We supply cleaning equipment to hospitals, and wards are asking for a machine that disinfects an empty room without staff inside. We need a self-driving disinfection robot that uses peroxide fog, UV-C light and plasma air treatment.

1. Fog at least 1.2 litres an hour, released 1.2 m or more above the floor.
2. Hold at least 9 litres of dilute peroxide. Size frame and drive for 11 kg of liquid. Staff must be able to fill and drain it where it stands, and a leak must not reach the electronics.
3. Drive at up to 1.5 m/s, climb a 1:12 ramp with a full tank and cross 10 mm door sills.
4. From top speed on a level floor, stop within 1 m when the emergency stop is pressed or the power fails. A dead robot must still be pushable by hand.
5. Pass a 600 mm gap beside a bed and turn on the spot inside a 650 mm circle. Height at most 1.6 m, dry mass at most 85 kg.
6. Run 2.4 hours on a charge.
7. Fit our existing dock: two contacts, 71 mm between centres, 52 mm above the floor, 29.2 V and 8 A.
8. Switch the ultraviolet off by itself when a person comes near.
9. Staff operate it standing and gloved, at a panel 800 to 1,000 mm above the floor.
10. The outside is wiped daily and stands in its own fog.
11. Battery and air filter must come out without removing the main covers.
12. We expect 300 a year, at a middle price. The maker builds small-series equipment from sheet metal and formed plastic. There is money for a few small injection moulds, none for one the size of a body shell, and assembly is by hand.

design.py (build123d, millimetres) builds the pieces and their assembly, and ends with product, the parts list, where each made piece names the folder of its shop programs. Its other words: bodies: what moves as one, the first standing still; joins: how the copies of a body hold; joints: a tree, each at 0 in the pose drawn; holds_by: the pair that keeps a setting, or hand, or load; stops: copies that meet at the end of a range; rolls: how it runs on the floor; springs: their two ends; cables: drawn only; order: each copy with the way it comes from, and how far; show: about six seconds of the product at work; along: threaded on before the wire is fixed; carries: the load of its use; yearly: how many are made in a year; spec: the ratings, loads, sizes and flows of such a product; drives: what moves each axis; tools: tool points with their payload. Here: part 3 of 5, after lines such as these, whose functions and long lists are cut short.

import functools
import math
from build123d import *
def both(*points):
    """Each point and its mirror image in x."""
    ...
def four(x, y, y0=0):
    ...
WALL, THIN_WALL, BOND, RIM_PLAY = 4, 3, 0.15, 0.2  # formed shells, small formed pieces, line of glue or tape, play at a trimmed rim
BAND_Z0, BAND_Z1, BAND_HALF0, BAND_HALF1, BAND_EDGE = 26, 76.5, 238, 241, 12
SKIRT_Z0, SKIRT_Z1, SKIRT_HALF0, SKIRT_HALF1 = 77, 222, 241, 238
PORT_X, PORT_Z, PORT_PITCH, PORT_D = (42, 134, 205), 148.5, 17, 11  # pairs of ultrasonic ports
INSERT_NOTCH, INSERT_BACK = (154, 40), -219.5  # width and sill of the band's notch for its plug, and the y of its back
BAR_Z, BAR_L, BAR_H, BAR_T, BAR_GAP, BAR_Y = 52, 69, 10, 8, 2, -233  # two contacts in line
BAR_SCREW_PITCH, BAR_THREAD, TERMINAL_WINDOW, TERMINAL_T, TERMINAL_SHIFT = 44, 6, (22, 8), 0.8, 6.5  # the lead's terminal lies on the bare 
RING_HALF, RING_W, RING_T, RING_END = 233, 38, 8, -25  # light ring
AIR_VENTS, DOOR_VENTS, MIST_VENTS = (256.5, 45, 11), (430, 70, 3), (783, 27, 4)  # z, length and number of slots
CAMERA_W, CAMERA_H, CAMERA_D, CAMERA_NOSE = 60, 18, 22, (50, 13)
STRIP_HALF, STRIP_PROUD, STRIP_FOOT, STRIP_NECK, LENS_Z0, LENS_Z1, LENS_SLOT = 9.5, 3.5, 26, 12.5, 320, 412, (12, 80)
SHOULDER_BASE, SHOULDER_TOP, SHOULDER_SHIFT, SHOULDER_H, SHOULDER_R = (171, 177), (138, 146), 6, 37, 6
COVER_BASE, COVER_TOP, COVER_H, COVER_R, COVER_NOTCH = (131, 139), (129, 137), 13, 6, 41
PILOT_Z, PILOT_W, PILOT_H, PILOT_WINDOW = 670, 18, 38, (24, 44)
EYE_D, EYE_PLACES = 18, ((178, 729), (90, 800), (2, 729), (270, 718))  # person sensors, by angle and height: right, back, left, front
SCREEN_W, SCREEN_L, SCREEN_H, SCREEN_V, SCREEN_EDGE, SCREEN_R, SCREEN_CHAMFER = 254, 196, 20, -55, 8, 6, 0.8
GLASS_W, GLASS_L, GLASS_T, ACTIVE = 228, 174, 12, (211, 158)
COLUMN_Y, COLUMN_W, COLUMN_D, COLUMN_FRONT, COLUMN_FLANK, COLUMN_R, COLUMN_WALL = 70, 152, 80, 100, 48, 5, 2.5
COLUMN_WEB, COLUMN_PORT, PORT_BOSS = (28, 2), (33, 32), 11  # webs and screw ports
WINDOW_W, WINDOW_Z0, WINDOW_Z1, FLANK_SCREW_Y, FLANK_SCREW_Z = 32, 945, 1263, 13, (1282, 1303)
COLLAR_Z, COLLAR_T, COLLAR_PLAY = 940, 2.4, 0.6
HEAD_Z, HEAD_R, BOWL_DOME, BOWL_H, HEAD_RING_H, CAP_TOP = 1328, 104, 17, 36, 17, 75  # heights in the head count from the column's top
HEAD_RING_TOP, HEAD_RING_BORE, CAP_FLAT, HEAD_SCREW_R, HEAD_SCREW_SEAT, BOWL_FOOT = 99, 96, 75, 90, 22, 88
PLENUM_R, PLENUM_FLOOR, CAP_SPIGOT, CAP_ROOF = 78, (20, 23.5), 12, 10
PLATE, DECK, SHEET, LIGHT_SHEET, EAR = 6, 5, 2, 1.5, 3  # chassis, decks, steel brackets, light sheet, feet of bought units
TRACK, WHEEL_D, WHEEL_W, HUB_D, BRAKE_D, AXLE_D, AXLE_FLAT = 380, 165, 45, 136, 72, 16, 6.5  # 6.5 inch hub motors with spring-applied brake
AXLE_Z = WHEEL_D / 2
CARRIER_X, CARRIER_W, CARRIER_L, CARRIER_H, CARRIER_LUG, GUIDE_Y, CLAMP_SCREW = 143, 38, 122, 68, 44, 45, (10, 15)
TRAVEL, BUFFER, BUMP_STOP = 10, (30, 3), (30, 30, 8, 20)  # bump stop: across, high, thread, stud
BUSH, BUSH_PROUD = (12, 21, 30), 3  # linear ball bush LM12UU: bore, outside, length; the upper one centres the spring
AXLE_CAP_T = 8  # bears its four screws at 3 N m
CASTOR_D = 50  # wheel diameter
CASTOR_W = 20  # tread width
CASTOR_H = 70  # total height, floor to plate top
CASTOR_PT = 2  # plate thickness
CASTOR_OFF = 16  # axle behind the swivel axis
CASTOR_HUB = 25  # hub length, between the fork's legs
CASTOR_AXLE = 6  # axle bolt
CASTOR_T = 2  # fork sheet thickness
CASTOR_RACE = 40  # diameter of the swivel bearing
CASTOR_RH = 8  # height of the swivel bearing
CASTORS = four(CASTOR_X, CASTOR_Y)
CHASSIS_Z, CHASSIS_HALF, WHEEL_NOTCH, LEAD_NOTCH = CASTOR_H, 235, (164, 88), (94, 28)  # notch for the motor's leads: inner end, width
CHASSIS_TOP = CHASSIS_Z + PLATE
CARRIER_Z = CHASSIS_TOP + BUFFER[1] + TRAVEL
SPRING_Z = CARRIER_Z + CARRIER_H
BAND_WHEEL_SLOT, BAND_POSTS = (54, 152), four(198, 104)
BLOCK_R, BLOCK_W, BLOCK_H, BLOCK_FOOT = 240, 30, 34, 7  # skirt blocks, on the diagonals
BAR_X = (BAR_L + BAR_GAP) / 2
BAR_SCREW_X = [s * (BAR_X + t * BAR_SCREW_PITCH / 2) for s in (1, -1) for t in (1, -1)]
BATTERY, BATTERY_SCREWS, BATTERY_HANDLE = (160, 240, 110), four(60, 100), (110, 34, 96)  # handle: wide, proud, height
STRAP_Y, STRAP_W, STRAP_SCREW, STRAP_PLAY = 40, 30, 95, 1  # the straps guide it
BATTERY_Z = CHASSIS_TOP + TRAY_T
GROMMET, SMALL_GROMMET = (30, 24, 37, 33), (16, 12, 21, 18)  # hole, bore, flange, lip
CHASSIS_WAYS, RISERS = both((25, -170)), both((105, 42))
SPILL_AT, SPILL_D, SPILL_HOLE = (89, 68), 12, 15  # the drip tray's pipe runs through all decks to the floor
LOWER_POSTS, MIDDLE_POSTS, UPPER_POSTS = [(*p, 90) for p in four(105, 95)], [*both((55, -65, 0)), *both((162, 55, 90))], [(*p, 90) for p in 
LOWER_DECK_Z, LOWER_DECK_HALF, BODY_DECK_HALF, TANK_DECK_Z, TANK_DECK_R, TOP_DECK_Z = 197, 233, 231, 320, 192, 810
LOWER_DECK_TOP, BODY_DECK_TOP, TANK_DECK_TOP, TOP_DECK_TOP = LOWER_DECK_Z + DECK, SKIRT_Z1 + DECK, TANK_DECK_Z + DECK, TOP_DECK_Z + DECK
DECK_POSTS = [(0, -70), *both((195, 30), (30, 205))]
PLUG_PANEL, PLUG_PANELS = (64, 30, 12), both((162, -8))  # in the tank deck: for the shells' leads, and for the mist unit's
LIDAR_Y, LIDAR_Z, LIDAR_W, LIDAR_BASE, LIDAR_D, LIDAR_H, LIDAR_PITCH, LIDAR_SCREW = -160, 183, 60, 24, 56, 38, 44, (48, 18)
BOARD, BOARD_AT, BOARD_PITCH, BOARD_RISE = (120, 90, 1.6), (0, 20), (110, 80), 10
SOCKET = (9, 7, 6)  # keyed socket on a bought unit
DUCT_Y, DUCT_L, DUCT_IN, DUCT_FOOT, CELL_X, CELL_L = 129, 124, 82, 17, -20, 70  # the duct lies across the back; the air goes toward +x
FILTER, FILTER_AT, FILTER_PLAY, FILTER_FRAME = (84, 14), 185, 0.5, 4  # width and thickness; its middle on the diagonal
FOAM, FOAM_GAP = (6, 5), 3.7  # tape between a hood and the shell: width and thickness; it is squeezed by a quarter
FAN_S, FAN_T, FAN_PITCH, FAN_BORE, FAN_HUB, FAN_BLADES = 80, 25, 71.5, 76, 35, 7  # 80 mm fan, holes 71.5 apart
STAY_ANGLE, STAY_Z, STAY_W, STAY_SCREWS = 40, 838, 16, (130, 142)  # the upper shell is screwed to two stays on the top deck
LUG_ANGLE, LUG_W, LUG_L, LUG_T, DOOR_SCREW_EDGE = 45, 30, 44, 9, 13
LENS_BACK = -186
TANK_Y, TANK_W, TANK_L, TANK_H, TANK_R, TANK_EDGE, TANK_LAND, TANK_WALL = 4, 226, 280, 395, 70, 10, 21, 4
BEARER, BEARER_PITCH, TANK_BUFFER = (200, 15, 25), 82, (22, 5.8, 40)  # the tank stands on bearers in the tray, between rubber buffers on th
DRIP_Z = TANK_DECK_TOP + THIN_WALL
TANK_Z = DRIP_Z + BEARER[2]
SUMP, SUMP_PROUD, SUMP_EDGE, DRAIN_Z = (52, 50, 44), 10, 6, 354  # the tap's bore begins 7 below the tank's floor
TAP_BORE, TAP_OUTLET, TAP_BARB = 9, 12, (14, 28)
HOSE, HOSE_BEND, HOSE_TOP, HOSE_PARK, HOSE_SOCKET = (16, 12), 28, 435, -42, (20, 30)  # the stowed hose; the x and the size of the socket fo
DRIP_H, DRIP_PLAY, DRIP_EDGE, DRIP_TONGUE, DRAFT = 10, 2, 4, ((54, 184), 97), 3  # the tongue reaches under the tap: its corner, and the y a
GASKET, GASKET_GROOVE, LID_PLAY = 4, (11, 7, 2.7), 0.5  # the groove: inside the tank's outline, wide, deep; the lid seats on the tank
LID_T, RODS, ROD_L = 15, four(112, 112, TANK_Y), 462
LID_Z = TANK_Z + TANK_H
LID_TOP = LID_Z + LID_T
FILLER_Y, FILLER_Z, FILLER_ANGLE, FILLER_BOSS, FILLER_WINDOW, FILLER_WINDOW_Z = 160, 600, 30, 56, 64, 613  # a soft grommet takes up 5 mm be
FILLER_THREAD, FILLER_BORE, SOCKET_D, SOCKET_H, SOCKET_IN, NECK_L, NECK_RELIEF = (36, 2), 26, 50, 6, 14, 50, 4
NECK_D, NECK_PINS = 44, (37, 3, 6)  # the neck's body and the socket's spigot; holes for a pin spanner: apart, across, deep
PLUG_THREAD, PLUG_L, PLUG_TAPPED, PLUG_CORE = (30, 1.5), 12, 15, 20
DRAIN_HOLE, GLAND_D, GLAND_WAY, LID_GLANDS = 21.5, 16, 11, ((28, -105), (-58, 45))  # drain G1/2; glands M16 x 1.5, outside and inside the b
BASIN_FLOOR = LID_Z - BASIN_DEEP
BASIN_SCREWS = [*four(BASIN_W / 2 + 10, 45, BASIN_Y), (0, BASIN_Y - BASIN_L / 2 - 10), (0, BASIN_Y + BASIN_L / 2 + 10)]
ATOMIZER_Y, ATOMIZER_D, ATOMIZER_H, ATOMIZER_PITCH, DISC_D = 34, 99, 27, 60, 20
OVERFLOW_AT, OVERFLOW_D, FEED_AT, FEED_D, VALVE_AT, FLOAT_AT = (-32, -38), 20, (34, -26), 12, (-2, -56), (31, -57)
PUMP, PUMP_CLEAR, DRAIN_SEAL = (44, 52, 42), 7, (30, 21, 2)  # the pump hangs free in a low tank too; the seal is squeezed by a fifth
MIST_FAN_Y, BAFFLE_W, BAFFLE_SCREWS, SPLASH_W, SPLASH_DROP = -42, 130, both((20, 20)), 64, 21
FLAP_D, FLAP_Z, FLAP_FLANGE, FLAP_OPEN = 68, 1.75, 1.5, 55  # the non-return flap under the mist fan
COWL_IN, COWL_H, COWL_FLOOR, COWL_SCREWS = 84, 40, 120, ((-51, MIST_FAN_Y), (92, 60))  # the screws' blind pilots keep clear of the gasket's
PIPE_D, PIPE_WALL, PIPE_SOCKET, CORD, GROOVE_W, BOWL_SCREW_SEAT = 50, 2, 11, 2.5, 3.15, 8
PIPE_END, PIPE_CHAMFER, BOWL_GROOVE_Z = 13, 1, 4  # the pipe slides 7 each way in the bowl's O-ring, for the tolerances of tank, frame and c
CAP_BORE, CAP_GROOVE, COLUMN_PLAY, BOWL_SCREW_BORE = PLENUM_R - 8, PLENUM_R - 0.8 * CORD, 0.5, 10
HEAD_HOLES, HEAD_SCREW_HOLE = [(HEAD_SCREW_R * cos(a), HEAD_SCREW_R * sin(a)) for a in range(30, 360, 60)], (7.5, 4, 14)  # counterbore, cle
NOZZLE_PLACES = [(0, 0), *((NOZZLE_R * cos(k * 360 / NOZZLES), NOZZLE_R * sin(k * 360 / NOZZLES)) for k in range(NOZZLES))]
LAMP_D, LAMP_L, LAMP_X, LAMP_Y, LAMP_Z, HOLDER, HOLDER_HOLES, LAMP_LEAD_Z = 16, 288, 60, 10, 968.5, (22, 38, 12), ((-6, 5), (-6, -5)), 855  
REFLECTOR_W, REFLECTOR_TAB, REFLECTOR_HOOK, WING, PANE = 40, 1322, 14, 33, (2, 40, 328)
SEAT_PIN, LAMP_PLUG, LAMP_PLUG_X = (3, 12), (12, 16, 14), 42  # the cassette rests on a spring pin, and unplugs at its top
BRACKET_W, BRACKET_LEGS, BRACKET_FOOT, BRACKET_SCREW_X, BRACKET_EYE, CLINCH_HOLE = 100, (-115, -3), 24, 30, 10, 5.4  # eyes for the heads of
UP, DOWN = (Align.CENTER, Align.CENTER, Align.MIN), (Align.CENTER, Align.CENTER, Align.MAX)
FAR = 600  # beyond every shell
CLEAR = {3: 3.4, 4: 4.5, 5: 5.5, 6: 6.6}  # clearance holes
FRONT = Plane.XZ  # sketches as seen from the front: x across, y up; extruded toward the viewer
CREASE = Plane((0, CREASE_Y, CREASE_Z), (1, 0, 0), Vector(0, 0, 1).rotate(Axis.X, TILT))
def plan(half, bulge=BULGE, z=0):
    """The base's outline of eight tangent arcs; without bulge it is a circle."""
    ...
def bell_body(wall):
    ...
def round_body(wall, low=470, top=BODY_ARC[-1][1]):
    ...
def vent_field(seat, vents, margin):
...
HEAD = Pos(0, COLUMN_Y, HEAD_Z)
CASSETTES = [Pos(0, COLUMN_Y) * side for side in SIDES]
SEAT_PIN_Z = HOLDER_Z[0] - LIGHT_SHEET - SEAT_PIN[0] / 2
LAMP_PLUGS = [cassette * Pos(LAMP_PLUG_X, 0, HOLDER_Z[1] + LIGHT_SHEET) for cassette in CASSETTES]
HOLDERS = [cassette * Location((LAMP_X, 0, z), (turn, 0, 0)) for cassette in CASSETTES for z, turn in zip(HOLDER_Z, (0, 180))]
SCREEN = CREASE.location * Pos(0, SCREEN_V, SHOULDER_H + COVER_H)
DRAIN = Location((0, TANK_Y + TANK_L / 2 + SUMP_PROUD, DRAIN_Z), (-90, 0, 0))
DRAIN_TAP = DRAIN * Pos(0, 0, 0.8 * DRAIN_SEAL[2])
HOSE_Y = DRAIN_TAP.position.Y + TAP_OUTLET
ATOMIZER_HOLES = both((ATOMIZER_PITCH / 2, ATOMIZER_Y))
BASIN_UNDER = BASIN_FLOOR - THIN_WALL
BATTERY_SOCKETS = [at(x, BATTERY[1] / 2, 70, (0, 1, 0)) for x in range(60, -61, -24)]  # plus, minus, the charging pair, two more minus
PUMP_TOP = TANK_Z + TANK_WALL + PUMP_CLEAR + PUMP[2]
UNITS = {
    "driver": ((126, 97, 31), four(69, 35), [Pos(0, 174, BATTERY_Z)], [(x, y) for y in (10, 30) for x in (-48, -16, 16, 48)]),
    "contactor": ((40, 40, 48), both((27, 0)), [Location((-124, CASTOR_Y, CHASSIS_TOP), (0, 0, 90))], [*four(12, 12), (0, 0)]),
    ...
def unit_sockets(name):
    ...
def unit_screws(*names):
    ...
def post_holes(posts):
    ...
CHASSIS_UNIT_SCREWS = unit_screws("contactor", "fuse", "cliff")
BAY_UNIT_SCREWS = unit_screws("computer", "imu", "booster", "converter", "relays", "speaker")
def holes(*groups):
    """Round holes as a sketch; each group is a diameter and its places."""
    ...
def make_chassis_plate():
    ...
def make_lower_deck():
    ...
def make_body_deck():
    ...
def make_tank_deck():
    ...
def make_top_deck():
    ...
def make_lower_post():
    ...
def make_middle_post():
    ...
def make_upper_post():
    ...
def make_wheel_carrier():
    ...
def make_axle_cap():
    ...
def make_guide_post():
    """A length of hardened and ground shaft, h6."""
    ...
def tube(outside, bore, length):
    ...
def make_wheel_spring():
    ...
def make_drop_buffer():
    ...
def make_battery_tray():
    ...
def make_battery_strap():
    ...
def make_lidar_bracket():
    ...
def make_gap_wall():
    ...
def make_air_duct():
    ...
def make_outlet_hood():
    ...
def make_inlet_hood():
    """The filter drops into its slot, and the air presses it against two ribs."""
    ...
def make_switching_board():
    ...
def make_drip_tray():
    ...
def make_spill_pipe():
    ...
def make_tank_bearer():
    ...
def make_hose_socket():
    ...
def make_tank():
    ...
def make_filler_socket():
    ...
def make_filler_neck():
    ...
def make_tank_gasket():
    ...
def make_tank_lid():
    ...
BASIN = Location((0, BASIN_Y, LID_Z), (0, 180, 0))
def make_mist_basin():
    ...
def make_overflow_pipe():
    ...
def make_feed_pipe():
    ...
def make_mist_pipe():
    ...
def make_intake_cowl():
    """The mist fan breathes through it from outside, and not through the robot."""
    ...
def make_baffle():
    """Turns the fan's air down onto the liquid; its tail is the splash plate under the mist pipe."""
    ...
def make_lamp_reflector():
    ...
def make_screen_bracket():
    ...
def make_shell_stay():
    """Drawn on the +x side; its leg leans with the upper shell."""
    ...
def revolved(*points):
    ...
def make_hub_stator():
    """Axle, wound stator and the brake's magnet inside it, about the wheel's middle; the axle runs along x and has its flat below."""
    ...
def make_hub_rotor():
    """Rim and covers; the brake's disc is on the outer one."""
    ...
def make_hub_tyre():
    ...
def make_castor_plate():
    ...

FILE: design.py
def make_castor_fork():
    top, axle = -CASTOR_PT - CASTOR_RH, CASTOR_D / 2 - CASTOR_H
    with BuildPart() as fork:
        with BuildSketch(Plane.YZ):  # bent sheet: a crown and two legs
            with Locations((0, top - CASTOR_H)):
                RectangleRounded(CASTOR_HUB + 2 * CASTOR_T, 2 * CASTOR_H, 2.5 * CASTOR_T)
                RectangleRounded(CASTOR_HUB, 2 * CASTOR_H - 2 * CASTOR_T, 1.5 * CASTOR_T, mode=Mode.SUBTRACT)
        extrude(amount=2 * CASTOR_D, both=True)
        with BuildSketch(Plane.XZ):  # outline from the side
            with Locations((-CASTOR_OFF, axle)):
                Circle(1.3 * CASTOR_AXLE)
            with Locations((0, top - CASTOR_RH / 2)):
                Rectangle(CASTOR_RACE, CASTOR_RH)
            make_hull()
        extrude(amount=CASTOR_D, both=True, mode=Mode.INTERSECT)
        with Locations((0, 0, top)):  # lower ball race
            Cone(CASTOR_RACE / 2, 0.46 * CASTOR_RACE, 0.5 * CASTOR_RH, align=(Align.CENTER, Align.CENTER, Align.MIN))
        with Locations((0, 0, top)):
            Cylinder(CASTOR_AXLE / 2 + 1.1, 3 * CASTOR_RH, mode=Mode.SUBTRACT)
        with Locations(Location((-CASTOR_OFF, 0, axle), (90, 0, 0))):
            Cylinder(CASTOR_AXLE / 2, CASTOR_HUB + 2 * CASTOR_T + 1.6 * CASTOR_AXLE)
        for side in (-1, 1):  # bolt head and nut
            with BuildSketch(Plane((-CASTOR_OFF, side * (CASTOR_HUB / 2 + CASTOR_T), axle), (1, 0, 0), (0, side, 0))):
                RegularPolygon(0.8 * CASTOR_AXLE, 6, major_radius=False)
            extrude(amount=0.65 * CASTOR_AXLE)
    return fork.part


def make_castor_wheel():
    with BuildPart() as wheel:
        with Locations(Location((-CASTOR_OFF, 0, CASTOR_D / 2 - CASTOR_H), (90, 0, 0))):
            Cylinder(CASTOR_D / 2, CASTOR_W)
        fillet(wheel.edges().filter_by(GeomType.CIRCLE), 0.16 * CASTOR_W)
        for side in (-1, 1):
            with Locations(Location((-CASTOR_OFF, side * CASTOR_W / 2, CASTOR_D / 2 - CASTOR_H), (90, 0, 0))):
                Cylinder(0.38 * CASTOR_D, 0.06 * CASTOR_W, mode=Mode.SUBTRACT)  # the rim lies in from the tread
                Cylinder(0.33 * CASTOR_D, 0.6 * CASTOR_W, mode=Mode.SUBTRACT)
        with Locations(Location((-CASTOR_OFF, 0, CASTOR_D / 2 - CASTOR_H), (90, 0, 0))):
            Cylinder(0.9 * CASTOR_AXLE + 2, CASTOR_HUB - 0.4)
            Cylinder(CASTOR_AXLE / 2 + 0.1, 2 * CASTOR_HUB, mode=Mode.SUBTRACT)
    return wheel.part


def make_guide_bush():
    bore, outside, length = BUSH
    with BuildPart() as bush:
        add(tube(outside, bore + 0.04, length))
        chamfer(bush.edges().filter_by(GeomType.CIRCLE).group_by(SortBy.RADIUS)[-1], 0.4)
    return bush.part


def make_bump_stop():
    d, height, stud, length = BUMP_STOP
    return revolved((0, -length), (stud / 2, -length), (stud / 2, 0), (d / 2, 0), (d / 2, height - 1), (d / 2 - 1, height), (0, height))


def make_battery():
    with BuildPart() as battery:
        Box(*BATTERY, align=UP)
        fillet(battery.edges().filter_by(Axis.Z), 6)
        with Locations(*BATTERY_SOCKETS):
            Box(14, 14, SOCKET[2], align=UP)
        width, proud, height = BATTERY_HANDLE
        with BuildSketch(Plane.XY.offset(height)):
            with Locations((0, BATTERY[1] / 2)):
                RectangleRounded(width, 2 * proud, 12)
                RectangleRounded(width - 16, 2 * proud - 16, 4, mode=Mode.SUBTRACT)
        extrude(amount=5, both=True)
        extrude(holes((4, BATTERY_SCREWS)), amount=10, mode=Mode.SUBTRACT)
    return battery.part


def unit(name, fins=0):
    """The case of a bought electric unit on its screw-down foot."""
    (width, depth, height), screws, _, _ = UNITS[name]
    with BuildPart() as case:
        with BuildSketch():
            RectangleRounded(2 * screws[0][0] + 12, 2 * abs(screws[0][1]) + 16, 4)
            add(holes((CLEAR[4], screws)), mode=Mode.SUBTRACT)
        extrude(amount=EAR)
        with BuildSketch():
            RectangleRounded(width, depth, 3)
        extrude(amount=height)
        if fins:
            with Locations((0, 0, height)):
                with GridLocations(width / (fins + 1), 0, fins, 1):
                    Box(width / (fins + 1) / 2, depth, 10, mode=Mode.SUBTRACT)
        with Locations(*unit_sockets(name)):
            Box(*SOCKET, align=UP)
    return case.part


def make_computer():
    width, _, height = UNITS["computer"][0]
    with BuildPart() as computer:
        add(unit("computer", 14))
        with Locations(*both((width / 2 - 5, 30, height))):  # wireless aerials
            Cylinder(2.5, 42, align=UP)
    return computer.part


def make_speaker():
    with BuildPart() as speaker:
        add(unit("speaker"))
        Cone(15, 8, 4, align=UP, mode=Mode.SUBTRACT)  # it sounds downward
    return speaker.part


def make_plug_panel():
    """Keyed couplers, with a socket above and one below the deck."""
    with BuildPart() as panel:
        add(unit("panel"))
        Box(PLUG_PANEL[0] - 4, PLUG_PANEL[1] - 5, DECK, align=DOWN)
        with Locations(*under(UNITS["panel"][3], -DECK)):
            Box(*SOCKET, align=UP)
    return panel.part


def make_ring_terminal():
    with BuildPart() as terminal:
        with BuildSketch():
            Circle(3.3)
            Rectangle(TERMINAL_SHIFT, 4, align=(Align.MIN, Align.CENTER))
            Circle(1.6, mode=Mode.SUBTRACT)
        extrude(amount=TERMINAL_T)
        with Locations((TERMINAL_SHIFT, 0)):
            Cylinder(2.3, 12, align=UP)
    return terminal.part


def make_lidar():
    with BuildPart() as lidar:
        Box(LIDAR_W, LIDAR_W, LIDAR_BASE, align=UP)
        fillet(lidar.edges().filter_by(Axis.Z), 5)
        Cylinder(LIDAR_D / 2, LIDAR_H, align=UP)
        extrude(holes((3, four(LIDAR_PITCH / 2, LIDAR_PITCH / 2))), amount=7, mode=Mode.SUBTRACT)
    return lidar.part


def make_sonar_pair():
    with BuildPart() as pair:
        with Locations((0, 0, -WALL - 0.3)):
            Box(16, 2 * PORT_PITCH, 12, align=DOWN)
            with GridLocations(0, PORT_PITCH, 1, 2):
                Cylinder(PORT_D / 2 - 0.1, WALL, align=UP)
    return pair.part


def make_person_sensor():
    r = EYE_D / 2 - 0.1
    return revolved((0, -WALL - 10), (r + 4, -WALL - 10), (r + 4, -THIN_WALL - 0.6), (r, -THIN_WALL - 0.6), (r, 0), (r - 4, 1), (0, 1.3))


def make_depth_camera():
    with BuildPart() as camera:
        with BuildSketch(Plane.XY.offset(-2)):
            SlotOverall(CAMERA_W, CAMERA_H)
        extrude(amount=-CAMERA_D)
        with BuildSketch(Plane.XY.offset(-2)):
            SlotOverall(*CAMERA_NOSE)
        extrude(amount=1.5)
        with Locations(*[(x, 0, -0.5) for x in (-15, 0, 15)]):  # lenses and projector
            Cylinder(3.5, 2, mode=Mode.SUBTRACT)
    return camera.part


def make_display():
    with BuildPart() as display:
        with BuildSketch():
            RectangleRounded(GLASS_W, GLASS_L, 5)
        extrude(amount=GLASS_T)
        with Locations((0, 0, GLASS_T)):
            Box(*ACTIVE, 1, align=DOWN, mode=Mode.SUBTRACT)
    return display.part


def make_display_face():
    with BuildPart() as face:
        Box(*ACTIVE, 1, align=DOWN)
    return face.part


def make_ring_leds():
    with BuildPart() as leds:
        extrude(Face(plan(RING_HALF - RING_W), [plan(RING_HALF - RING_W - 1.5)]), amount=RING_T, dir=(0, 0, 1))
        split(bisect_by=FRONT.offset(-RING_END))
    return leds.part


def make_strip_leds():
    with BuildPart() as leds:
        Box(10, 2, LENS_SLOT[1] - 6, align=(Align.CENTER, Align.MIN, Align.CENTER))
    return leds.part


def make_pilot_lamp():
    with BuildPart() as lamp:
        Box(PILOT_W, PILOT_H, 10, align=DOWN)
    return lamp.part


def make_stop_body():
    return revolved((0, -34), (10, -34), (10, -14), (11, -14), (11, 0), (20, 0), (20, 2), (18.5, 4), (8.1, 4), (8.1, -6), (0, -6))


def make_stop_head():
    with BuildPart() as head:
        add(revolved((0, -2), (8, -2), (8, 8), (15, 8), (15, 12), (0, 12)))
        fillet(head.edges().group_by(Axis.Z)[-1], 2.5)
    return head.part


def make_switch_body():
    with BuildPart() as body:
        with Locations((0, 0, -WALL - 1.1)):
            Box(36, 36, 36, align=DOWN)
            Cylinder(11, WALL + 7.2, align=UP)
        with Locations((0, 0, 6.1)):
            Cylinder(4.1, 20, mode=Mode.SUBTRACT)
    return body.part


def make_switch_knob():
    with BuildPart() as knob:
        add(revolved((0, -3), (4, -3), (4, 6.2), (9.5, 6.2), (9.5, 8), (0, 8)))
        with Locations((0, 0, 8)):
            Box(4, 18, 8, align=UP)
    return knob.part


def make_fan_frame():
    with BuildPart() as frame:
        with BuildSketch():
            RectangleRounded(FAN_S, FAN_S, 3.5)
            add(holes((4.3, FAN_HOLES), (FAN_BORE, [(0, 0)])), mode=Mode.SUBTRACT)
        extrude(amount=FAN_T)
        with BuildSketch():  # the motor's base on its struts
            Circle(FAN_HUB / 2)
            Rectangle(FAN_S, 4)
            Rectangle(4, FAN_S)
        extrude(amount=3)
        Cylinder(4, 15, align=UP)
    return frame.part


def make_fan_rotor():
    low, high = 3.3, FAN_T - 0.5
    with BuildPart() as rotor:
        with Locations((0, 0, (low + high) / 2)):
            with PolarLocations(FAN_BORE / 2 - 12, FAN_BLADES):
                Box(24, 24, 1.2, rotation=(42, 0, 0))
            Cylinder(FAN_BORE / 2 - 1, high - low, mode=Mode.INTERSECT)
            Cylinder(FAN_HUB / 2, high - low)
        Cylinder(4.05, 15.2, align=UP, mode=Mode.SUBTRACT)
    return rotor.part


def make_plasma_cell():
    """In the air fan's frame: behind it, with the air passing between its plates."""
    with BuildPart() as cell:
        with BuildSketch(Plane.XY.offset(FAN_T)):
            Rectangle(FAN_S, FAN_S)
            with GridLocations(9, 0, 7, 1):
                Rectangle(7, 60, mode=Mode.SUBTRACT)
        extrude(amount=CELL_L)
        extrude(Pos(0, 0, FAN_T) * holes((4, FAN_HOLES)), amount=8, mode=Mode.SUBTRACT)
        with Locations(*[Location((x, -FAN_S / 2, z), (90, 0, 0)) for x, z in CELL_SCREWS]):
            Cylinder(2, 14, mode=Mode.SUBTRACT)
    return cell.part


def make_air_filter():
    """The cassette hangs in the hood's slot by its flange, and is lifted by its loop."""
    (width, thickness), height = FILTER, DUCT_IN - 1
    with BuildPart() as cassette:
        Box(width, thickness, height, align=DOWN)
        with Locations((0, thickness / 2, -height / 2)):
            with GridLocations(8, 0, 9, 1):  # pleats
                Box(5, 2 * thickness - 4, height - 2 * FILTER_FRAME, mode=Mode.SUBTRACT)
        Box(width + 5, thickness + 5, 2, align=UP)
        with BuildSketch(FRONT):
            with Locations((0, 14)):
                RectangleRounded(46, 28, 8)
                RectangleRounded(40, 22, 5, mode=Mode.SUBTRACT)
        extrude(amount=2, both=True)
    return cassette.part


def foam_frame(seat, vents, shell, wall):
    """Foam tape round a bank of slots, as thick as it is before the shell squeezes it."""
    with BuildPart() as frame:
        extrude(vent_field(seat, vents, 1 + FOAM[0]), amount=80)
        extrude(vent_field(seat, vents, 1), amount=80, mode=Mode.SUBTRACT)
        add(shell(wall + FOAM_GAP - FOAM[1]), mode=Mode.INTERSECT)
        add(shell(wall + FOAM_GAP), mode=Mode.SUBTRACT)
    return frame.part


def make_flap_body():
    with BuildPart() as body:
        with BuildSketch(Plane.XY.offset(LID_T)):
            RectangleRounded(FAN_S, FAN_S, 3.5)
            add(holes((4.3, FAN_HOLES), (FAN_BORE - 4, [(0, 0)])), mode=Mode.SUBTRACT)
        extrude(amount=FLAP_FLANGE)
        add(tube(FAN_BORE - 0.4, FAN_BORE - 4, LID_T))
        add(Pos(0, 0, FLAP_Z + 1.25) * tube(FAN_BORE - 2, FLAP_D - 4, 2))  # seat
        with Locations(Location((0, FLAP_D / 2, FLAP_Z), (0, 90, 0))):  # hinge pin
            Cylinder(0.5, 28)
    return body.part


def make_flap():
    with BuildPart() as flap:
        with Locations((0, 0, FLAP_Z + 1.2)):
            Cylinder(FLAP_D / 2, 0.5, align=DOWN)
        with Locations(Location((0, FLAP_D / 2, FLAP_Z), (0, 90, 0))):
            Cylinder(1.15, 10)
            Cylinder(0.55, 10, mode=Mode.SUBTRACT)
    return flap.part

def make_atomizer():
    with BuildPart() as head:
        Cylinder(ATOMIZER_D / 2, ATOMIZER_H, align=UP)
        fillet(head.edges().group_by(Axis.Z)[-1], 3)
        with Locations((0, 0, ATOMIZER_H)):
            with PolarLocations(28, 5, 90):  # ceramic discs under their rings
                Cylinder(DISC_D / 2 + 3, 2, align=UP)
                Cylinder(DISC_D / 2 - 2, 5, mode=Mode.SUBTRACT)
            Cylinder(5, 18, align=UP)  # the lead's gland
        with BuildSketch(FRONT.offset(38)):  # level loop
            with Locations((0, ATOMIZER_H)):
                RectangleRounded(16, 50, 4)
                RectangleRounded(9, 43, 2, mode=Mode.SUBTRACT)
        extrude(amount=3)
        extrude(holes((4, both((ATOMIZER_PITCH / 2, 0)))), amount=8, mode=Mode.SUBTRACT)
    return head.part


def make_pump():
    with BuildPart() as pump:
        with Locations((0, 12, 0)):
            Box(*PUMP, align=DOWN)
        fillet(pump.edges().filter_by(Axis.Z), 6)
        Cylinder(FEED_D / 2 + 3, 14, align=UP)  # push-in outlet
        Cylinder(FEED_D / 2 - 0.04, 14, align=UP, mode=Mode.SUBTRACT)
        Cylinder(4, PUMP[2] - 4, align=DOWN, mode=Mode.SUBTRACT)
        with Locations((0, 0, 7 - PUMP[2])):  # inlet
            Box(PUMP[0], 8, 6, mode=Mode.SUBTRACT)
    return pump.part


def make_basin_valve():
    """In from the basin through its stem, out into the tank at its side."""
    with BuildPart() as valve:
        add(revolved((0, -10), (2.5, -10), (2.5, 8), (5, 8), (5, 0), (13, 0), (13, -30), (0, -30)))
        with Locations(at(0, 0, -7, (0, 1, 0))):
            Cylinder(2, 20, align=UP, mode=Mode.SUBTRACT)
    return valve.part


def make_float_switch():
    length, floats = BASIN_UNDER - TANK_Z - 12, (22, BASIN_UNDER - TANK_Z - 34)
    with BuildPart() as switch:
        add(revolved((0, -length), (4, -length), (4, -5), (9, -5), (9, 0), (5, 0), (5, 8), (0, 8)))
        with Locations(*[(0, 0, -z) for z in floats]):
            Cylinder(12, 22)
    return switch.part


def make_drain_body():
    """An angle tap: in along its axis, out through the barb at its side."""
    r = TAP_BORE / 2
    with BuildPart() as body:
        add(revolved((r, -12), (10.5, -12), (10.5, 0), (16, 0), (16, 3), (12, 3), (12, 21), (r, 21)))  # G1/2
        with Locations(at(0, 0, TAP_OUTLET, (1, 0, 0))):
            Cylinder(HOSE[1] / 2 + 0.25, TAP_BARB[1], align=UP)
            Cylinder(r, TAP_BARB[1], align=UP, mode=Mode.SUBTRACT)
        with Locations((0, 0, 2)):
            Cylinder(8.05, 30, align=UP, mode=Mode.SUBTRACT)
    return body.part


def make_drain_plug():
    r = TAP_BORE / 2
    with BuildPart() as plug:
        add(revolved((r + 0.5, 2.1), (8, 2.1), (8, 23), (0, 23), (0, TAP_OUTLET + r + 1), (r + 0.5, TAP_OUTLET + r + 1)))
        with Locations((0, 0, 23)):
            Box(28, 6, 8, align=UP)
        with Locations(at(0, 0, TAP_OUTLET, (0, -1, 0))):  # shut as drawn
            Cylinder(r, 20, align=UP, mode=Mode.SUBTRACT)
    return plug.part


def make_drain_hose():
    """As stowed: from the tap's barb up and over, and down into its socket."""
    start, end = TAP_BARB
    with BuildPart() as hose:
        with BuildLine(FRONT) as path:
            barb = Line((start, DRAIN_Z), (end, DRAIN_Z))
            bend = TangentArc(barb @ 1, (end + HOSE_BEND, DRAIN_Z + HOSE_BEND), tangent=(1, 0))
            rise = Line(bend @ 1, (end + HOSE_BEND, HOSE_TOP))
            bow = TangentArc(rise @ 1, (HOSE_PARK, HOSE_TOP), tangent=(0, 1))
            Line(bow @ 1, (HOSE_PARK, DRIP_Z + 5))
        with BuildSketch(Plane((start, 0, DRAIN_Z), z_dir=(1, 0, 0))):
            Circle(HOSE[0] / 2)
            Circle(HOSE[1] / 2, mode=Mode.SUBTRACT)
        sweep()
    return hose.part


def make_filler_grommet():
    """It follows the bell's curve, and its skin hugs the neck."""
    with BuildPart() as piece:
        with Locations(FILLER_SEAT):
            Cylinder(FILLER_WINDOW / 2 + 3, 6 * WALL)
        add(round_body(-2), mode=Mode.INTERSECT)
        add(round_body(WALL + 1.5), mode=Mode.SUBTRACT)
        with BuildPart(mode=Mode.SUBTRACT):  # groove
            add(round_body(0))
            add(round_body(WALL), mode=Mode.SUBTRACT)
            with Locations(FILLER_SEAT):
                Cylinder(FILLER_WINDOW / 2, 6 * WALL, mode=Mode.SUBTRACT)
        with BuildPart(mode=Mode.SUBTRACT):  # hollow behind the skin
            with Locations(FILLER_SEAT):
                Cylinder(FILLER_WINDOW / 2 - 2, 6 * WALL)
            add(round_body(0), mode=Mode.INTERSECT)
        with Locations(FILLER):
            Cylinder(NECK_D / 2 - 0.3, FAR, mode=Mode.SUBTRACT)
    return piece.part


def make_filler_cap():
    r = PLUG_THREAD[0] / 2
    with BuildPart() as cap:
        add(revolved((r - 3, -PLUG_L), (r, -PLUG_L), (r, 0), (r + 5.5, 0), (r + 5.5, 1.5), (r + 4, 3), (0, 3), (0, 0), (r - 3, 0)))
        with BuildSketch():  # the wing
            SlotOverall(2 * r, 4)
        extrude(amount=10)
    return cap.part


def make_gland():
    with BuildPart() as gland:
        add(revolved((4.5, -10), (GLAND_D / 2, -10), (GLAND_D / 2, 0), (9, 0), (9, 17), (7, 21), (4.5, 21)))
        with BuildSketch():
            RegularPolygon(9.5, 6, major_radius=False)
            Circle(4.5, mode=Mode.SUBTRACT)
        extrude(amount=5)
    return gland.part


def grommet(sizes, panel):
    hole, bore, flange, lip = (d / 2 for d in sizes)
    return revolved((bore, -2), (hole, -2), (lip, 0), (hole, 0), (hole, panel), (flange, panel), (flange, panel + 2), (bore, panel + 2))


def make_uv_lamp():
    with BuildPart() as lamp:
        Cylinder(LAMP_D / 2, LAMP_L, align=UP)
        with Locations(*both((2.4, 0, LAMP_L / 2))):  # G5 pins
            Cylinder(1.15, LAMP_L + 14)
    return lamp.part


def make_lamp_holder():
    with BuildPart() as holder:
        Box(*HOLDER, align=UP)
        with Locations(*[(-4.1, y, HOLDER[2]) for y in (LAMP_Y, -LAMP_Y)]):
            Box(HOLDER[0], 3, 7, align=(Align.MIN, Align.CENTER, Align.MAX), mode=Mode.SUBTRACT)
        extrude(holes((3, HOLDER_HOLES)), amount=7, mode=Mode.SUBTRACT)
    return holder.part


def make_lamp_contact():
    """The holder's spring jaws, a tenth closer than the lamp's pins are thick."""
    with BuildPart() as jaws:
        with Locations((-4.1, 0, HOLDER[2])):
            Box(10, 3, 7, align=(Align.MIN, Align.CENTER, Align.MAX))
            with Locations((0.4, 0, 0)):
                Box(10, 2.2, 7, align=(Align.MIN, Align.CENTER, Align.MAX), mode=Mode.SUBTRACT)
    return jaws.part


def make_lamp_plug():
    with BuildPart() as plug:
        Box(*LAMP_PLUG, align=UP)
        Cylinder(1.5, 7.5, align=UP, mode=Mode.SUBTRACT)
    return plug.part


def make_quartz_pane():
    with BuildPart() as pane:
        Box(*PANE, align=(Align.MAX, Align.CENTER, Align.CENTER))
    return pane.part


# ---------------------------------------------------------------- standard parts
def screw(d, length, head):
    """A screw with its bearing face at z = 0; head is a list of (radius, height) and the key's size."""
    *outline, key = head
    with BuildPart() as piece:
        add(revolved((0, -length), (0.4 * d, -length), (d / 2, 0.1 * d - length), *([] if outline[0][1] < 0 else [(d / 2, 0)]), *outline, (0, outline[-1][1])))
        with BuildSketch(Plane.XY.offset(outline[-1][1])):
            RegularPolygon(key / 2, 6, major_radius=False)
        extrude(amount=-0.35 * d, mode=Mode.SUBTRACT)
    return piece.part


def cap_screw(d, length):
    r, key = {3: (2.75, 2.5), 4: (3.5, 3), 5: (4.25, 4), 6: (5, 5)}[d]
    return screw(d, length, [(r, 0), (r, 0.9 * d), (r - 0.1 * d, d), key])


def button_screw(d, length):
    r, key = {3: (2.85, 2), 4: (3.8, 2.5), 5: (4.75, 3), 6: (5.25, 4)}[d]
    return screw(d, length, [(r, 0), (r, 0.08 * d), (0.85 * r, 0.3 * d), (0.5 * r, 0.55 * d), key])


def sunk_screw(d, length):
    return screw(d, length, [(d / 2, -0.62 * d), (1.12 * d, 0), {4: 2.5, 6: 4}[d]])


def tapping_screw(d, length):
    r, height = {2.9: (2.75, 2.4), 3.5: (3.3, 2.9), 4.2: (4, 3.5)}[d]
    with BuildPart() as piece:
        add(revolved((0, -length), (0.1 * d, -length), (d / 2, 0.8 * d - length), (d / 2, 0), (r, 0), (r, 0.55 * height), (0.65 * r, height), (0, height)))
        with Locations((0, 0, height)):
            Box(r, 0.25 * r, height, mode=Mode.SUBTRACT)
            Box(0.25 * r, r, height, mode=Mode.SUBTRACT)
    return piece.part


def nut(d, flats, height):
    with BuildPart() as piece:
        with BuildSketch():
            RegularPolygon(flats / 2, 6, major_radius=False)
            Circle(d / 2, mode=Mode.SUBTRACT)
        extrude(amount=height)
    return piece.part


def standoff(d, length):
    flats, stud = {3: (5.5, 6), 4: (7, 8)}[d]
    with BuildPart() as piece:
        with BuildSketch():
            RegularPolygon(flats / 2, 6, major_radius=False)
        extrude(amount=length)
        Cylinder(d / 2, stud, align=DOWN)
        with Locations((0, 0, length)):
            Cylinder(d / 2, stud, align=DOWN, mode=Mode.SUBTRACT)
    return piece.part


def o_ring(bore):
    with BuildPart() as ring:
        Torus((bore + CORD) / 2, CORD / 2)
    return ring.part


def make_tie_rod():
    with BuildPart() as rod:
        Cylinder(3, ROD_L, align=DOWN)
    return rod.part


def make_lock_nut():
    with BuildPart() as piece:
        add(nut(6, 10, 5.2))
        add(revolved((3, 5.2), (4.7, 5.2), (4, 7), (3, 7)))
    return piece.part


def make_clinch_nut():
    return revolved((2, -0.9), (CLINCH_HOLE / 2, -0.9), (CLINCH_HOLE / 2, 0), (3.95, 0), (3.95, 2), (2, 2))


def make_door_insert():
    return revolved((2, -6), (2.5, -6), (2.5, 0), (2, 0))


# ---------------------------------------------------------------- assembly
def copies(piece, places):
    return [place * piece for place in places]


def standing(posts, z):
    return [Location((x, y, z), (0, 0, turn)) for x, y, turn in posts]


def sides(*places):
    return [side * place for side in SIDES for place in places]


TRAILING = [place * Rot(0, 0, -90) for place in over(CASTORS, CHASSIS_Z)]
HUBS = sides(Pos(TRACK / 2, 0, AXLE_Z))
CAP_Z = AXLE_Z - AXLE_FLAT - AXLE_CAP_T
BOARD_Z = BODY_DECK_TOP + BOARD_RISE
BOWL_SEATS = [HEAD * Pos(x, y, BOWL_SCREW_SEAT) for x, y in four(*COLUMN_PORT)]
HEAD_SCREWS = [HEAD * place for place in under(HEAD_HOLES, HEAD_SCREW_SEAT)]
FLANK_SCREWS = [cassette * Location((COLUMN_W / 2, y, z), (0, 90, 0)) for cassette in CASSETTES for y in (FLANK_SCREW_Y, -FLANK_SCREW_Y) for z in FLANK_SCREW_Z]
STAYS = [Rot(0, 0, angle) for angle in (STAY_ANGLE, 180 - STAY_ANGLE)]
TERMINALS = [Plane((s * BAR_X, BAR_Y + BAR_T, BAR_Z), (-s, 0, 0), (0, 1, 0)).location for s in (1, -1)]
SMALL_GROMMETS = [cassette * at(COLUMN_W / 2 - COLUMN_WALL, 0, LAMP_LEAD_Z, (1, 0, 0)) for cassette in CASSETTES]
FILLER_END = NECK_L - SOCKET_IN

if __name__ == "__main__":
    assembly = Compound(children=[
        Pos(0, 0, CHASSIS_Z) * make_chassis_plate(),  # Chassis plate-1
        *copies(make_castor_plate(), TRAILING),  # Castor plate
        *copies(make_castor_fork(), TRAILING),  # Castor fork
        *copies(make_castor_wheel(), TRAILING),  # Castor wheel
        *copies(button_screw(6, 8), under(CASTOR_HOLES, CHASSIS_Z - CASTOR_PT)),  # Castor screw
        *copies(make_wheel_carrier(), sides(Pos(CARRIER_X, 0))),  # Wheel carrier
        *copies(make_guide_bush(), under(GUIDES, SPRING_Z + BUSH_PROUD) + over(GUIDES, CARRIER_Z)),  # Guide bush
        *copies(make_bump_stop(), sides(Pos(CARRIER_X, 0, SPRING_Z))),  # Bump stop
        *copies(make_hub_stator(), HUBS),  # Hub motor stator
        *copies(make_hub_rotor(), HUBS),  # Hub motor rotor
        *copies(make_hub_tyre(), HUBS),  # Tyre
        *copies(make_axle_cap(), sides(Pos(CARRIER_X, 0, CAP_Z))),  # Axle cap
        *copies(cap_screw(6, 20), sides(*under([(CARRIER_X + x, y) for x, y in four(*CLAMP_SCREW)], CAP_Z))),  # Axle cap screw
        *copies(make_drop_buffer(), over(GUIDES, CHASSIS_TOP)),  # Drop buffer
        *copies(make_guide_post(), over(GUIDES, CHASSIS_TOP)),  # Guide post
        *copies(tube(18, 6.4, 1.6), under(GUIDES, CHASSIS_Z)),  # Guide washer
        *copies(cap_screw(6, 12), under(GUIDES, CHASSIS_Z - 1.6)),  # Guide foot screw
        *copies(make_wheel_spring(), over(GUIDES, SPRING_Z)),  # Wheel spring
        *copies(grommet(SMALL_GROMMET, PLATE), over(CHASSIS_WAYS, CHASSIS_Z)),  # Chassis grommet
        Pos(0, 0, CHASSIS_TOP) * make_battery_tray(),  # Battery tray-1
        Pos(0, 0, BATTERY_Z) * make_battery(),  # Battery-1
        *copies(sunk_screw(4, 12), under(BATTERY_SCREWS, CHASSIS_TOP)),  # Pack screw
        *copies(cap_screw(5, 10), over(TRAY_HOLES, BATTERY_Z)),  # Tray screw
        *copies(make_battery_strap(), over([(0, STRAP_Y), (0, -STRAP_Y)], CHASSIS_TOP)),  # Battery strap
        *copies(cap_screw(5, 8), over(STRAP_HOLES, CHASSIS_TOP + SHEET)),  # Battery screw
        *copies(unit("driver"), UNITS["driver"][2]),  # Wheel driver
        *copies(unit("contactor"), UNITS["contactor"][2]),  # Contactor
        *copies(unit("fuse"), UNITS["fuse"][2]),  # Main fuse
        *copies(unit("cliff"), UNITS["cliff"][2]),  # Cliff sensor
        *copies(button_screw(4, 8), CHASSIS_UNIT_SCREWS + unit_screws("ballast", "panel")),  # Unit screw
        *copies(make_lower_post(), standing(LOWER_POSTS, CHASSIS_TOP)),  # Lower post
        *copies(make_middle_post(), standing(MIDDLE_POSTS, LOWER_DECK_TOP)),  # Middle post
        *copies(make_upper_post(), standing(UPPER_POSTS, TANK_DECK_TOP)),  # Upper post
        *copies(cap_screw(6, 20), [*under(post_holes(LOWER_POSTS), CHASSIS_Z), *under(post_holes(UPPER_POSTS), TANK_DECK_Z), *over(post_holes(UPPER_POSTS), TOP_DECK_TOP)]),  # Post screw
        *copies(button_screw(6, 20), under(post_holes(MIDDLE_POSTS), LOWER_DECK_Z)),  # Middle post screw
        *copies(sunk_screw(6, 16), [*over([*GUIDES, *post_holes(LOWER_POSTS)], LOWER_DECK_TOP), *over(post_holes(MIDDLE_POSTS), TANK_DECK_TOP)]),  # Deck screw
        Location() * make_skirt(),  # Skirt-1
        *copies(make_skirt_block(), DIAGONALS),  # Skirt block
        *copies(cap_screw(5, 12), over(BLOCK_HOLES, CHASSIS_TOP + BLOCK_FOOT)),  # Skirt screw
        *copies(make_hatch_lug(), [Location(), HATCH_SEATS[1].location * Rot(0, 0, 180) * HATCH_SEATS[0].location.inverse()]),  # Hatch lug
        Location() * make_battery_hatch(),  # Battery hatch-1
        *copies(make_sonar_pair(), [port.location for port in PORTS]),  # Ultrasonic pair
        SWITCH_SEAT.location * make_switch_body(),  # Main switch-1
        SWITCH_SEAT.location * make_switch_knob(),  # Main switch knob-1
        SWITCH_SEAT.offset(0.3).location * nut(22, 27, 4),  # Panel nut-1
        Pos(0, 0, LOWER_DECK_Z) * make_lower_deck(),  # Lower deck-1
        Location((0, LIDAR_Y, LOWER_DECK_Z), (180, 0, 0)) * make_lidar_bracket(),  # Lidar bracket-1
        Pos(0, LIDAR_Y, LIDAR_Z) * make_lidar(),  # Lidar-1
        *copies(button_screw(3, 8), under(four(LIDAR_PITCH / 2, LIDAR_PITCH / 2, LIDAR_Y), LIDAR_Z - SHEET)),  # Lidar screw
        *copies(unit("sonar"), UNITS["sonar"][2]),  # Sonar controller
        *copies(make_gap_wall(), GAP_WALLS),  # Gap wall
        *copies(button_screw(4, 6), [*under(LIDAR_HOLES, LOWER_DECK_Z - SHEET), *GAP_WALL_SCREWS, *over(DUCT_HOLES, BODY_DECK_TOP + LIGHT_SHEET), *over(BRACKET_HOLES + STAY_HOLES, TOP_DECK_TOP + SHEET), *unit_screws("driver", "sonar")]),  # Bracket screw
        Pos(0, 0, LOWER_DECK_TOP) * make_light_ring(),  # Light ring-1
        Pos(0, 0, LOWER_DECK_TOP) * make_ring_leds(),  # Ring LED strip-1
        *copies(grommet(GROMMET, DECK), over(RISERS, LOWER_DECK_Z) + over(RISERS, SKIRT_Z1)),  # Deck grommet
        *copies(standoff(4, SKIRT_Z1 - LOWER_DECK_TOP), over(DECK_POSTS, LOWER_DECK_TOP)),  # Deck standoff
        Pos(0, 0, SKIRT_Z1) * make_body_deck(),  # Body deck-1
        *copies(button_screw(4, 12), over(DECK_POSTS, BODY_DECK_TOP)),  # Body deck screw
        *copies(make_computer(), UNITS["computer"][2]),  # Computer
        *copies(unit("imu"), UNITS["imu"][2]),  # Inertial unit
        *copies(unit("booster", 8), UNITS["booster"][2]),  # Boost converter
        *copies(unit("converter", 8), UNITS["converter"][2]),  # Logic converter
        *copies(unit("relays"), UNITS["relays"][2]),  # Relay block
        *copies(make_speaker(), UNITS["speaker"][2]),  # Speaker
        *copies(button_screw(4, 8), BAY_UNIT_SCREWS + over(HOOD_HOLES, BODY_DECK_TOP + EAR)),  # Bay screw
        *copies(standoff(3, BOARD_RISE), over(BOARD_HOLES, BODY_DECK_TOP)),  # Board standoff
        Pos(*BOARD_AT, BOARD_Z) * make_switching_board(),  # Switching board-1
        *copies(button_screw(3, 6), over(BOARD_HOLES, BOARD_Z + BOARD[2])),  # Board screw
        Pos(0, 0, BODY_DECK_TOP) * make_air_duct(),  # Air duct-1
        AIR_FAN * make_plasma_cell(),  # Plasma cell-1
        *copies(button_screw(4, 8), over(CELL_HOLES, DUCT_TOP)),  # Cell screw
        *copies(make_fan_frame(), [MIST_FAN, AIR_FAN_OUTLET]),  # Fan frame
        *copies(make_fan_rotor(), [MIST_FAN, AIR_FAN_OUTLET]),  # Fan rotor
        *copies(cap_screw(4, 30), [AIR_FAN * place for place in under(FAN_HOLES, 0)]),  # Air fan screw
        Location() * make_inlet_hood(),  # Inlet hood-1
        Location() * make_outlet_hood(),  # Outlet hood-1
        *copies(foam_frame(AIR_SEATS[0], AIR_VENTS, bell_body, WALL), DIAGONALS[:2]),  # Hood tape
        FILTER_SEAT * make_air_filter(),  # Air filter-1
        Pos(0, 0, TANK_DECK_Z) * make_tank_deck(),  # Tank deck-1
        *copies(make_plug_panel(), UNITS["panel"][2]),  # Plug panel
        *copies(make_tie_rod(), over(RODS, LID_TOP + 12)),  # Tie rod
        *copies(nut(6, 10, 5.2), under(RODS, TANK_DECK_Z)),  # Rod nut
        *copies(make_lock_nut(), over(RODS, LID_TOP + 1.6)),  # Lid nut
        *copies(tube(12, 6.4, 1.6), over(RODS, LID_TOP)),  # Rod washer
        Location((0, 0, DRIP_Z + DRIP_H), (0, 180, 0)) * make_drip_tray(),  # Drip tray-1
        Pos(*SPILL_AT, BAND_Z0) * make_spill_pipe(),  # Spill pipe-1
        *copies(make_tank_bearer(), [Location((-BEARER[0] / 2, TANK_Y + k * BEARER_PITCH, DRIP_Z + BEARER[2] / 2), (0, 90, 0)) for k in (-1, 0, 1)]),  # Tank bearer
        Pos(HOSE_PARK, HOSE_Y, DRIP_Z) * make_hose_socket(),  # Hose socket-1
        *copies(tube(*TANK_BUFFER), over(RODS, DRIP_Z + DRIP_H)),  # Tank buffer
        Location() * make_tank(),  # Tank-1
        FILLER.location * make_filler_socket(),  # Filler socket-1
        FILLER.offset(SOCKET_H).location * make_filler_neck(),  # Filler neck-1
        FILLER.offset(FILLER_END).location * make_filler_cap(),  # Filler cap-1
        Location() * make_filler_grommet(),  # Filler grommet-1
        DRAIN * tube(*DRAIN_SEAL),  # Drain seal-1
        DRAIN_TAP * make_drain_body(),  # Drain tap-1
        DRAIN_TAP * make_drain_plug(),  # Drain tap plug-1
        DRAIN * Location((0, 0, -TANK_WALL), (180, 0, 0)) * nut(21, 28, 6),  # Drain nut-1
        Pos(0, HOSE_Y) * make_drain_hose(),  # Drain hose-1
        at(TAP_BARB[0] + 4, HOSE_Y, DRAIN_Z, (1, 0, 0)) * tube(HOSE[0] + 1, HOSE[0] - 0.4, 7),  # Hose clamp-1
        *copies(make_gland(), over(LID_GLANDS, LID_TOP)),  # Cable gland
        Pos(0, 0, LID_Z + GASKET_GROOVE[2] - GASKET) * make_tank_gasket(),  # Tank gasket-1
        Pos(0, 0, LID_Z) * make_tank_lid(),  # Tank lid-1
        Pos(0, 0, LID_Z) * make_baffle(),  # Baffle-1
        *copies(tapping_screw(2.9, 9.5), under(BAFFLE_SCREWS, LID_Z - LIGHT_SHEET)),  # Baffle screw
        BASIN * make_mist_basin(),  # Mist basin-1
        *copies(tapping_screw(2.9, 13), under(BASIN_SCREWS, LID_Z - THIN_WALL)),  # Basin screw
        Pos(*OVERFLOW_AT, BASIN_FLOOR - 20) * make_overflow_pipe(),  # Overflow pipe-1
        Pos(*FEED_AT, PUMP_TOP) * make_feed_pipe(),  # Feed pipe-1
        Pos(*FEED_AT, PUMP_TOP) * make_pump(),  # Pump-1
        Pos(0, ATOMIZER_Y, BASIN_FLOOR) * make_atomizer(),  # Atomizer-1
        *copies(button_screw(4, 10), under(ATOMIZER_HOLES, BASIN_UNDER)),  # Atomizer screw
        Pos(*VALVE_AT, BASIN_UNDER) * make_basin_valve(),  # Basin valve-1
        Pos(*FLOAT_AT, BASIN_UNDER) * make_float_switch(),  # Level switch-1
        *copies(nut(10, 14, 4), over([VALVE_AT, FLOAT_AT], BASIN_FLOOR)),  # Basin nut
        *copies(cap_screw(4, 40), [MIST_FAN * place for place in over(FAN_HOLES, FAN_T)]),  # Mist fan screw
        FLAP * make_flap_body(),  # Flap valve-1
        FLAP * make_flap(),  # Flap-1
        Location() * make_intake_cowl(),  # Intake cowl-1
        Location() * foam_frame(MIST_VENT_SEAT, MIST_VENTS, round_body, THIN_WALL),  # Cowl tape-1
        *copies(tapping_screw(2.9, 13), over(COWL_SCREWS, LID_TOP + EAR)),  # Cowl screw
        HEAD * Pos(0, 0, BOWL_GROOVE_Z) * o_ring(PIPE_D),  # Pipe seal-1
        Pos(0, COLUMN_Y, LID_TOP - PIPE_SOCKET) * make_mist_pipe(),  # Mist pipe-1
        Location() * make_bell_shell(),  # Bell shell-1
        TRIM.location * make_seam_trim(),  # Seam trim-1
        Location() * make_bell_anchor(),  # Bell anchor-1
        Location() * make_right_bell_anchor(),  # Right bell anchor-1
        *copies(make_bell_foot(), DIAGONALS[::3]),  # Bell foot
        *copies(cap_screw(5, 12), over(ANCHOR_HOLES, BODY_DECK_TOP + BLOCK_FOOT)),  # Anchor screw
        *copies(make_upper_door_lug(), [Rot(0, 0, 0), Rot(0, 0, -2 * LUG_ANGLE)]),  # Upper door lug
        Location() * make_lower_door_lug(),  # Lower door lug-1
        *copies(make_door_insert(), [seat.offset(-WALL - 0.5).location for seat in DOOR_SEATS + HATCH_SEATS]),  # Door insert
        Location() * make_service_door(),  # Service door-1
        *copies(button_screw(4, 10), [seat.location for seat in DOOR_SEATS + HATCH_SEATS]),  # Door screw
        Location() * make_camera_bezel(),  # Camera bezel-1
        POD_SEAT.location * make_depth_camera(),  # Depth camera-1
        Location() * make_strip_lens(),  # Strip lens-1
        Pos(0, LENS_BACK, LENS_Z) * make_strip_leds(),  # Upright LED strip-1
        Location() * make_strip_foot(),  # Strip foot-1
        Pos(0, 0, TOP_DECK_Z) * make_top_deck(),  # Top deck-1
        *copies(unit("ballast"), UNITS["ballast"][2]),  # Lamp ballast
        Location() * make_screen_bracket(),  # Screen bracket-1
        *copies(make_shell_stay(), STAYS),  # Shell stay
        *copies(make_clinch_nut(), [(-seat.offset(-THIN_WALL - RIM_PLAY - SHEET)).location for seat in STAY_SEATS]),  # Clinch nut
        *copies(button_screw(4, 10), [seat.location for seat in STAY_SEATS]),  # Shell screw
        *copies(grommet(SMALL_GROMMET, COLUMN_WALL), SMALL_GROMMETS),  # Small grommet
        Pos(0, COLUMN_Y, TOP_DECK_TOP) * make_column(),  # Column-1
        *copies(button_screw(5, 20), under(COLUMN_HOLES, TOP_DECK_Z)),  # Column foot screw
        *copies(cap_screw(5, 20), [seat * Pos(0, 0, 1) for seat in BOWL_SEATS]),  # Column screw
        *copies(tube(9, 5.05, 1), BOWL_SEATS),  # Seal washer
        *copies(make_quartz_pane(), [cassette * Pos(COLUMN_W / 2 - COLUMN_WALL, 0, (WINDOW_Z0 + WINDOW_Z1) / 2) for cassette in CASSETTES]),  # Quartz pane
        *copies(tube(SEAT_PIN[0], SEAT_PIN[0] - 1.2, SEAT_PIN[1]), [cassette * at(COLUMN_WEB[0] - 1.5, 0, SEAT_PIN_Z, (1, 0, 0)) for cassette in CASSETTES]),  # Seat pin
        *copies(make_lamp_reflector(), CASSETTES),  # Lamp reflector
        *copies(make_lamp_plug(), LAMP_PLUGS),  # Lamp plug
        *copies(make_lamp_holder(), HOLDERS),  # Lamp holder
        *copies(make_lamp_contact(), [holder * Pos(0, s * y) for holder, s in zip(HOLDERS, (1, -1, 1, -1)) for y in (LAMP_Y, -LAMP_Y)]),  # Lamp contact
        *copies(button_screw(3, 8), [base * place for bases, points in ((HOLDERS, HOLDER_HOLES), (LAMP_PLUGS, [(0, 0)])) for base in bases for place in under(points, -LIGHT_SHEET)]),  # Holder screw
        *copies(make_uv_lamp(), [cassette * Pos(LAMP_X, y, LAMP_Z) for cassette in CASSETTES for y in (LAMP_Y, -LAMP_Y)]),  # UV lamp
        *copies(tapping_screw(2.9, 6.5), FLANK_SCREWS),  # Flank screw
        SEAM.location * make_upper_shell(),  # Upper shell-1
        *copies(make_person_sensor(), [eye.location for eye in EYES]),  # Person sensor
        CREASE.location * make_shoulder(),  # Shoulder-1
        *copies(standoff(4, COVER_H - THIN_WALL), [CREASE.location * place for place in under(VESA_HOLES, SHOULDER_H + COVER_H - THIN_WALL)]),  # Screen standoff
        Location() * make_column_collar(),  # Column collar-1

        Pos(0, COLUMN_Y, COLLAR_Z) * make_collar_seal(),  # Collar seal-1
        CREASE.offset(SHOULDER_H).location * make_top_cover(),  # Top cover-1
        SCREEN * make_screen_housing(),  # Screen housing-1
        *copies(button_screw(4, 10), [CREASE.location * place for place in under(VESA_HOLES, SHOULDER_H - THIN_WALL)]),  # Screen screw
        SCREEN * Pos(0, 0, SCREEN_H - GLASS_T) * make_display(),  # Touchscreen-1
        SCREEN * Pos(0, 0, SCREEN_H) * make_display_face(),  # Touchscreen face-1
        Location() * make_face_panel(),  # Face panel-1
        STOP_SEAT.location * make_stop_body(),  # Stop button-1
        STOP_SEAT.location * make_stop_head(),  # Stop button head-1
        STOP_SEAT.offset(-9).location * nut(22, 27, 4),  # Panel nut-2
        PILOT_SEAT.location * make_pilot_lamp(),  # Status lamp-1
        HEAD * make_head_bowl(),  # Head bowl-1
        HEAD * Pos(0, 0, BOWL_H) * make_head_ring(),  # Head ring-1
        HEAD * make_head_cap(),  # Head cap-1
        HEAD * Pos(0, 0, BOWL_H - CAP_SPIGOT / 2) * o_ring(2 * CAP_GROOVE),  # Cap seal-1
        *copies(make_nozzle(), [HEAD * place for place in over(NOZZLE_PLACES, CAP_TOP)]),  # Nozzle
        *copies(tapping_screw(3.5, 25), HEAD_SCREWS),  # Head screw
        *copies(standoff(4, CHASSIS_Z - BAND_Z0 - WALL), under(BAND_POSTS, CHASSIS_Z)),  # Band standoff
        Location() * make_bottom_band(),  # Bottom band-1
        Location() * make_charging_insert(),  # Charging insert-1
        *copies(make_charging_contact(), [Location((s * (BAR_L + BAR_GAP) / 2, BAR_Y + BAR_T, BAR_Z), (90, 0, 0)) for s in (1, -1)]),  # Charging contact
        *copies(button_screw(3, 10), [at(x, INSERT_BACK, BAR_Z, (0, 1, 0)) for x in BAR_SCREW_X]),  # Contact screw
        *copies(make_ring_terminal(), TERMINALS),  # Ring terminal
        *copies(tube(6.2, 3.1, TERMINAL_T), [place * Pos(0, 0, TERMINAL_T) for place in TERMINALS]),  # Terminal washer
        *copies(button_screw(3, 6), [place * Pos(0, 0, 2 * TERMINAL_T) for place in TERMINALS]),  # Terminal screw
        *copies(button_screw(4, 10), under(BAND_POSTS, BAND_Z0)),  # Band screw
    ])


# ---------------------------------------------------------------- product
def made(name, material, finish, **more):
    return {name: {"folder": name.lower().replace(" ", "_"), "material": material, "finish": finish, **more}}


def bought(name, sold_as, material, finish, grams, *threads, **more):
    return {name: {"bought": sold_as, "material": material, "finish": finish, "grams": grams, **({"threads": list(threads)} if threads else {}), **more}}


def standard(size, *names, finish="stainless steel"):
    return {name: {"bought": size, "finish": finish} for name in names}


def thread(male, d, pitch, start, end, x=0, y=0):
    return {"male": male, "d": d, "pitch": pitch, "from": [x, y, start], "to": [x, y, end]}


def standoffs(name, d, length):
    pitch, stud = {3: (0.5, 6), 4: (0.7, 8)}[d]
    return bought(name, f"male-female hexagon standoff M{d} x {length}, brass", "brass", "nickel", round(0.022 * d * d * length, 1), thread(True, d, pitch, 0, -stud), thread(False, d, pitch, length, length - stud))


def n(name, first, last=None):
    """Names of copies: 1 to first, or first to last."""
    return [f"{name}-{k}" for k in (range(1, first + 1) if last is None else range(first, last + 1))]


def xyz(vector):
    return [round(v, 4) for v in Vector(vector)]


ABOVE, BELOW, AHEAD, BEHIND = (0, 0, 1), (0, 0, -1), (0, -1, 0), (0, 1, 0)


def put(names, way=None, travel=40):
    step = {"put": [names] if isinstance(names, str) else names}
    return {**step, "from": xyz(way), "travel": travel} if way is not None else step


def group(name, *steps):
    return {"group": name, "steps": list(steps)}


def castor_joints(k, x, y):
    return [{"name": f"castor {k} swivel", "type": "hinge", "on": "frame", "moves": f"castor {k} fork", "at": [x, y, CHASSIS_Z], "axis": [0, 0, 1], "holds_by": "load"},
            {"name": f"castor {k} roll", "type": "hinge", "on": f"castor {k} fork", "moves": f"castor {k} wheel", "at": [x, y + CASTOR_OFF, CASTOR_D / 2], "axis": [1, 0, 0]}]


def drive_steps(k, side, s):
    return [group(f"{side} drive", put(f"Wheel carrier-{k}"), put(n("Guide bush", 2 * k - 1, 2 * k), ABOVE), put(n("Guide bush", 2 * k + 3, 2 * k + 4), BELOW), put(f"Bump stop-{k}", ABOVE),
                  put([f"Hub motor stator-{k}", f"Hub motor rotor-{k}", f"Tyre-{k}"], (s, 0, 0), 60), put(f"Axle cap-{k}", BELOW), put(n("Axle cap screw", 4 * k - 3, 4 * k), BELOW)),
            put(f"@{side} drive", ABOVE, 120)]


def cassette_steps(k, s):
    return [group(f"lamp cassette {k}", put(f"Lamp reflector-{k}"), put(f"Lamp plug-{k}", ABOVE), put(f"Holder screw-{8 + k}", BELOW),
                  put(n("Lamp holder", 2 * k - 1, 2 * k) + n("Lamp contact", 4 * k - 3, 4 * k), (s, 0, 0)), put(n("Holder screw", 4 * k - 3, 4 * k - 2), BELOW),
                  put(n("Holder screw", 4 * k - 1, 4 * k), ABOVE, 60), put(n("UV lamp", 2 * k - 1, 2 * k), (s, 0, 0))),
            put(f"@lamp cassette {k}", ABOVE, 400), put(n("Flank screw", 4 * k - 3, 4 * k), (s, 0, 0))]


WHEEL_SIDES = ((1, "left", 1), (2, "right", -1))
HUB_MOTOR = "brushless hub motor 6.5 inch, 24 V 150 W, 5 N m, with spring-applied 5 N m brake, 4096-count encoder, sealed bearings and tyre"
CASTOR = "swivel castor, top plate 60 x 60, 50 x 20 rubber, 16 offset, 40 kg"
FAN = "axial fan with brushless motor, 80 x 80 x 25, ribbed frame, IP55, 24 V 6.7 W, 124 m3/h, 177 Pa"
FLAP_VALVE = "spring-closed non-return flap for an 80 mm fan, PP, opens at 15 Pa"
TOUCHSCREEN = "resistive touchscreen 10.4 inch, 1024 x 768, 12 V 8 W"
STOP = "emergency stop button 22 mm, flat 30 mm head in a 40 mm bezel, twist release, 2 NC, 3 A"
SWITCH = "rotary main switch 22 mm, 40 A, three positions with detents"
TAP = "angle plug tap G1/2 with 12 mm hose barb, PP with FKM seals, for a tank wall"
WHITE, BLACK, BLUE, POWDER = "#f4f5f7 plastic", "black plastic", "#1850ff plastic", "dark grey paint"
STEEL, PROFILE = "mild steel S235", "aluminium 6063-T6"
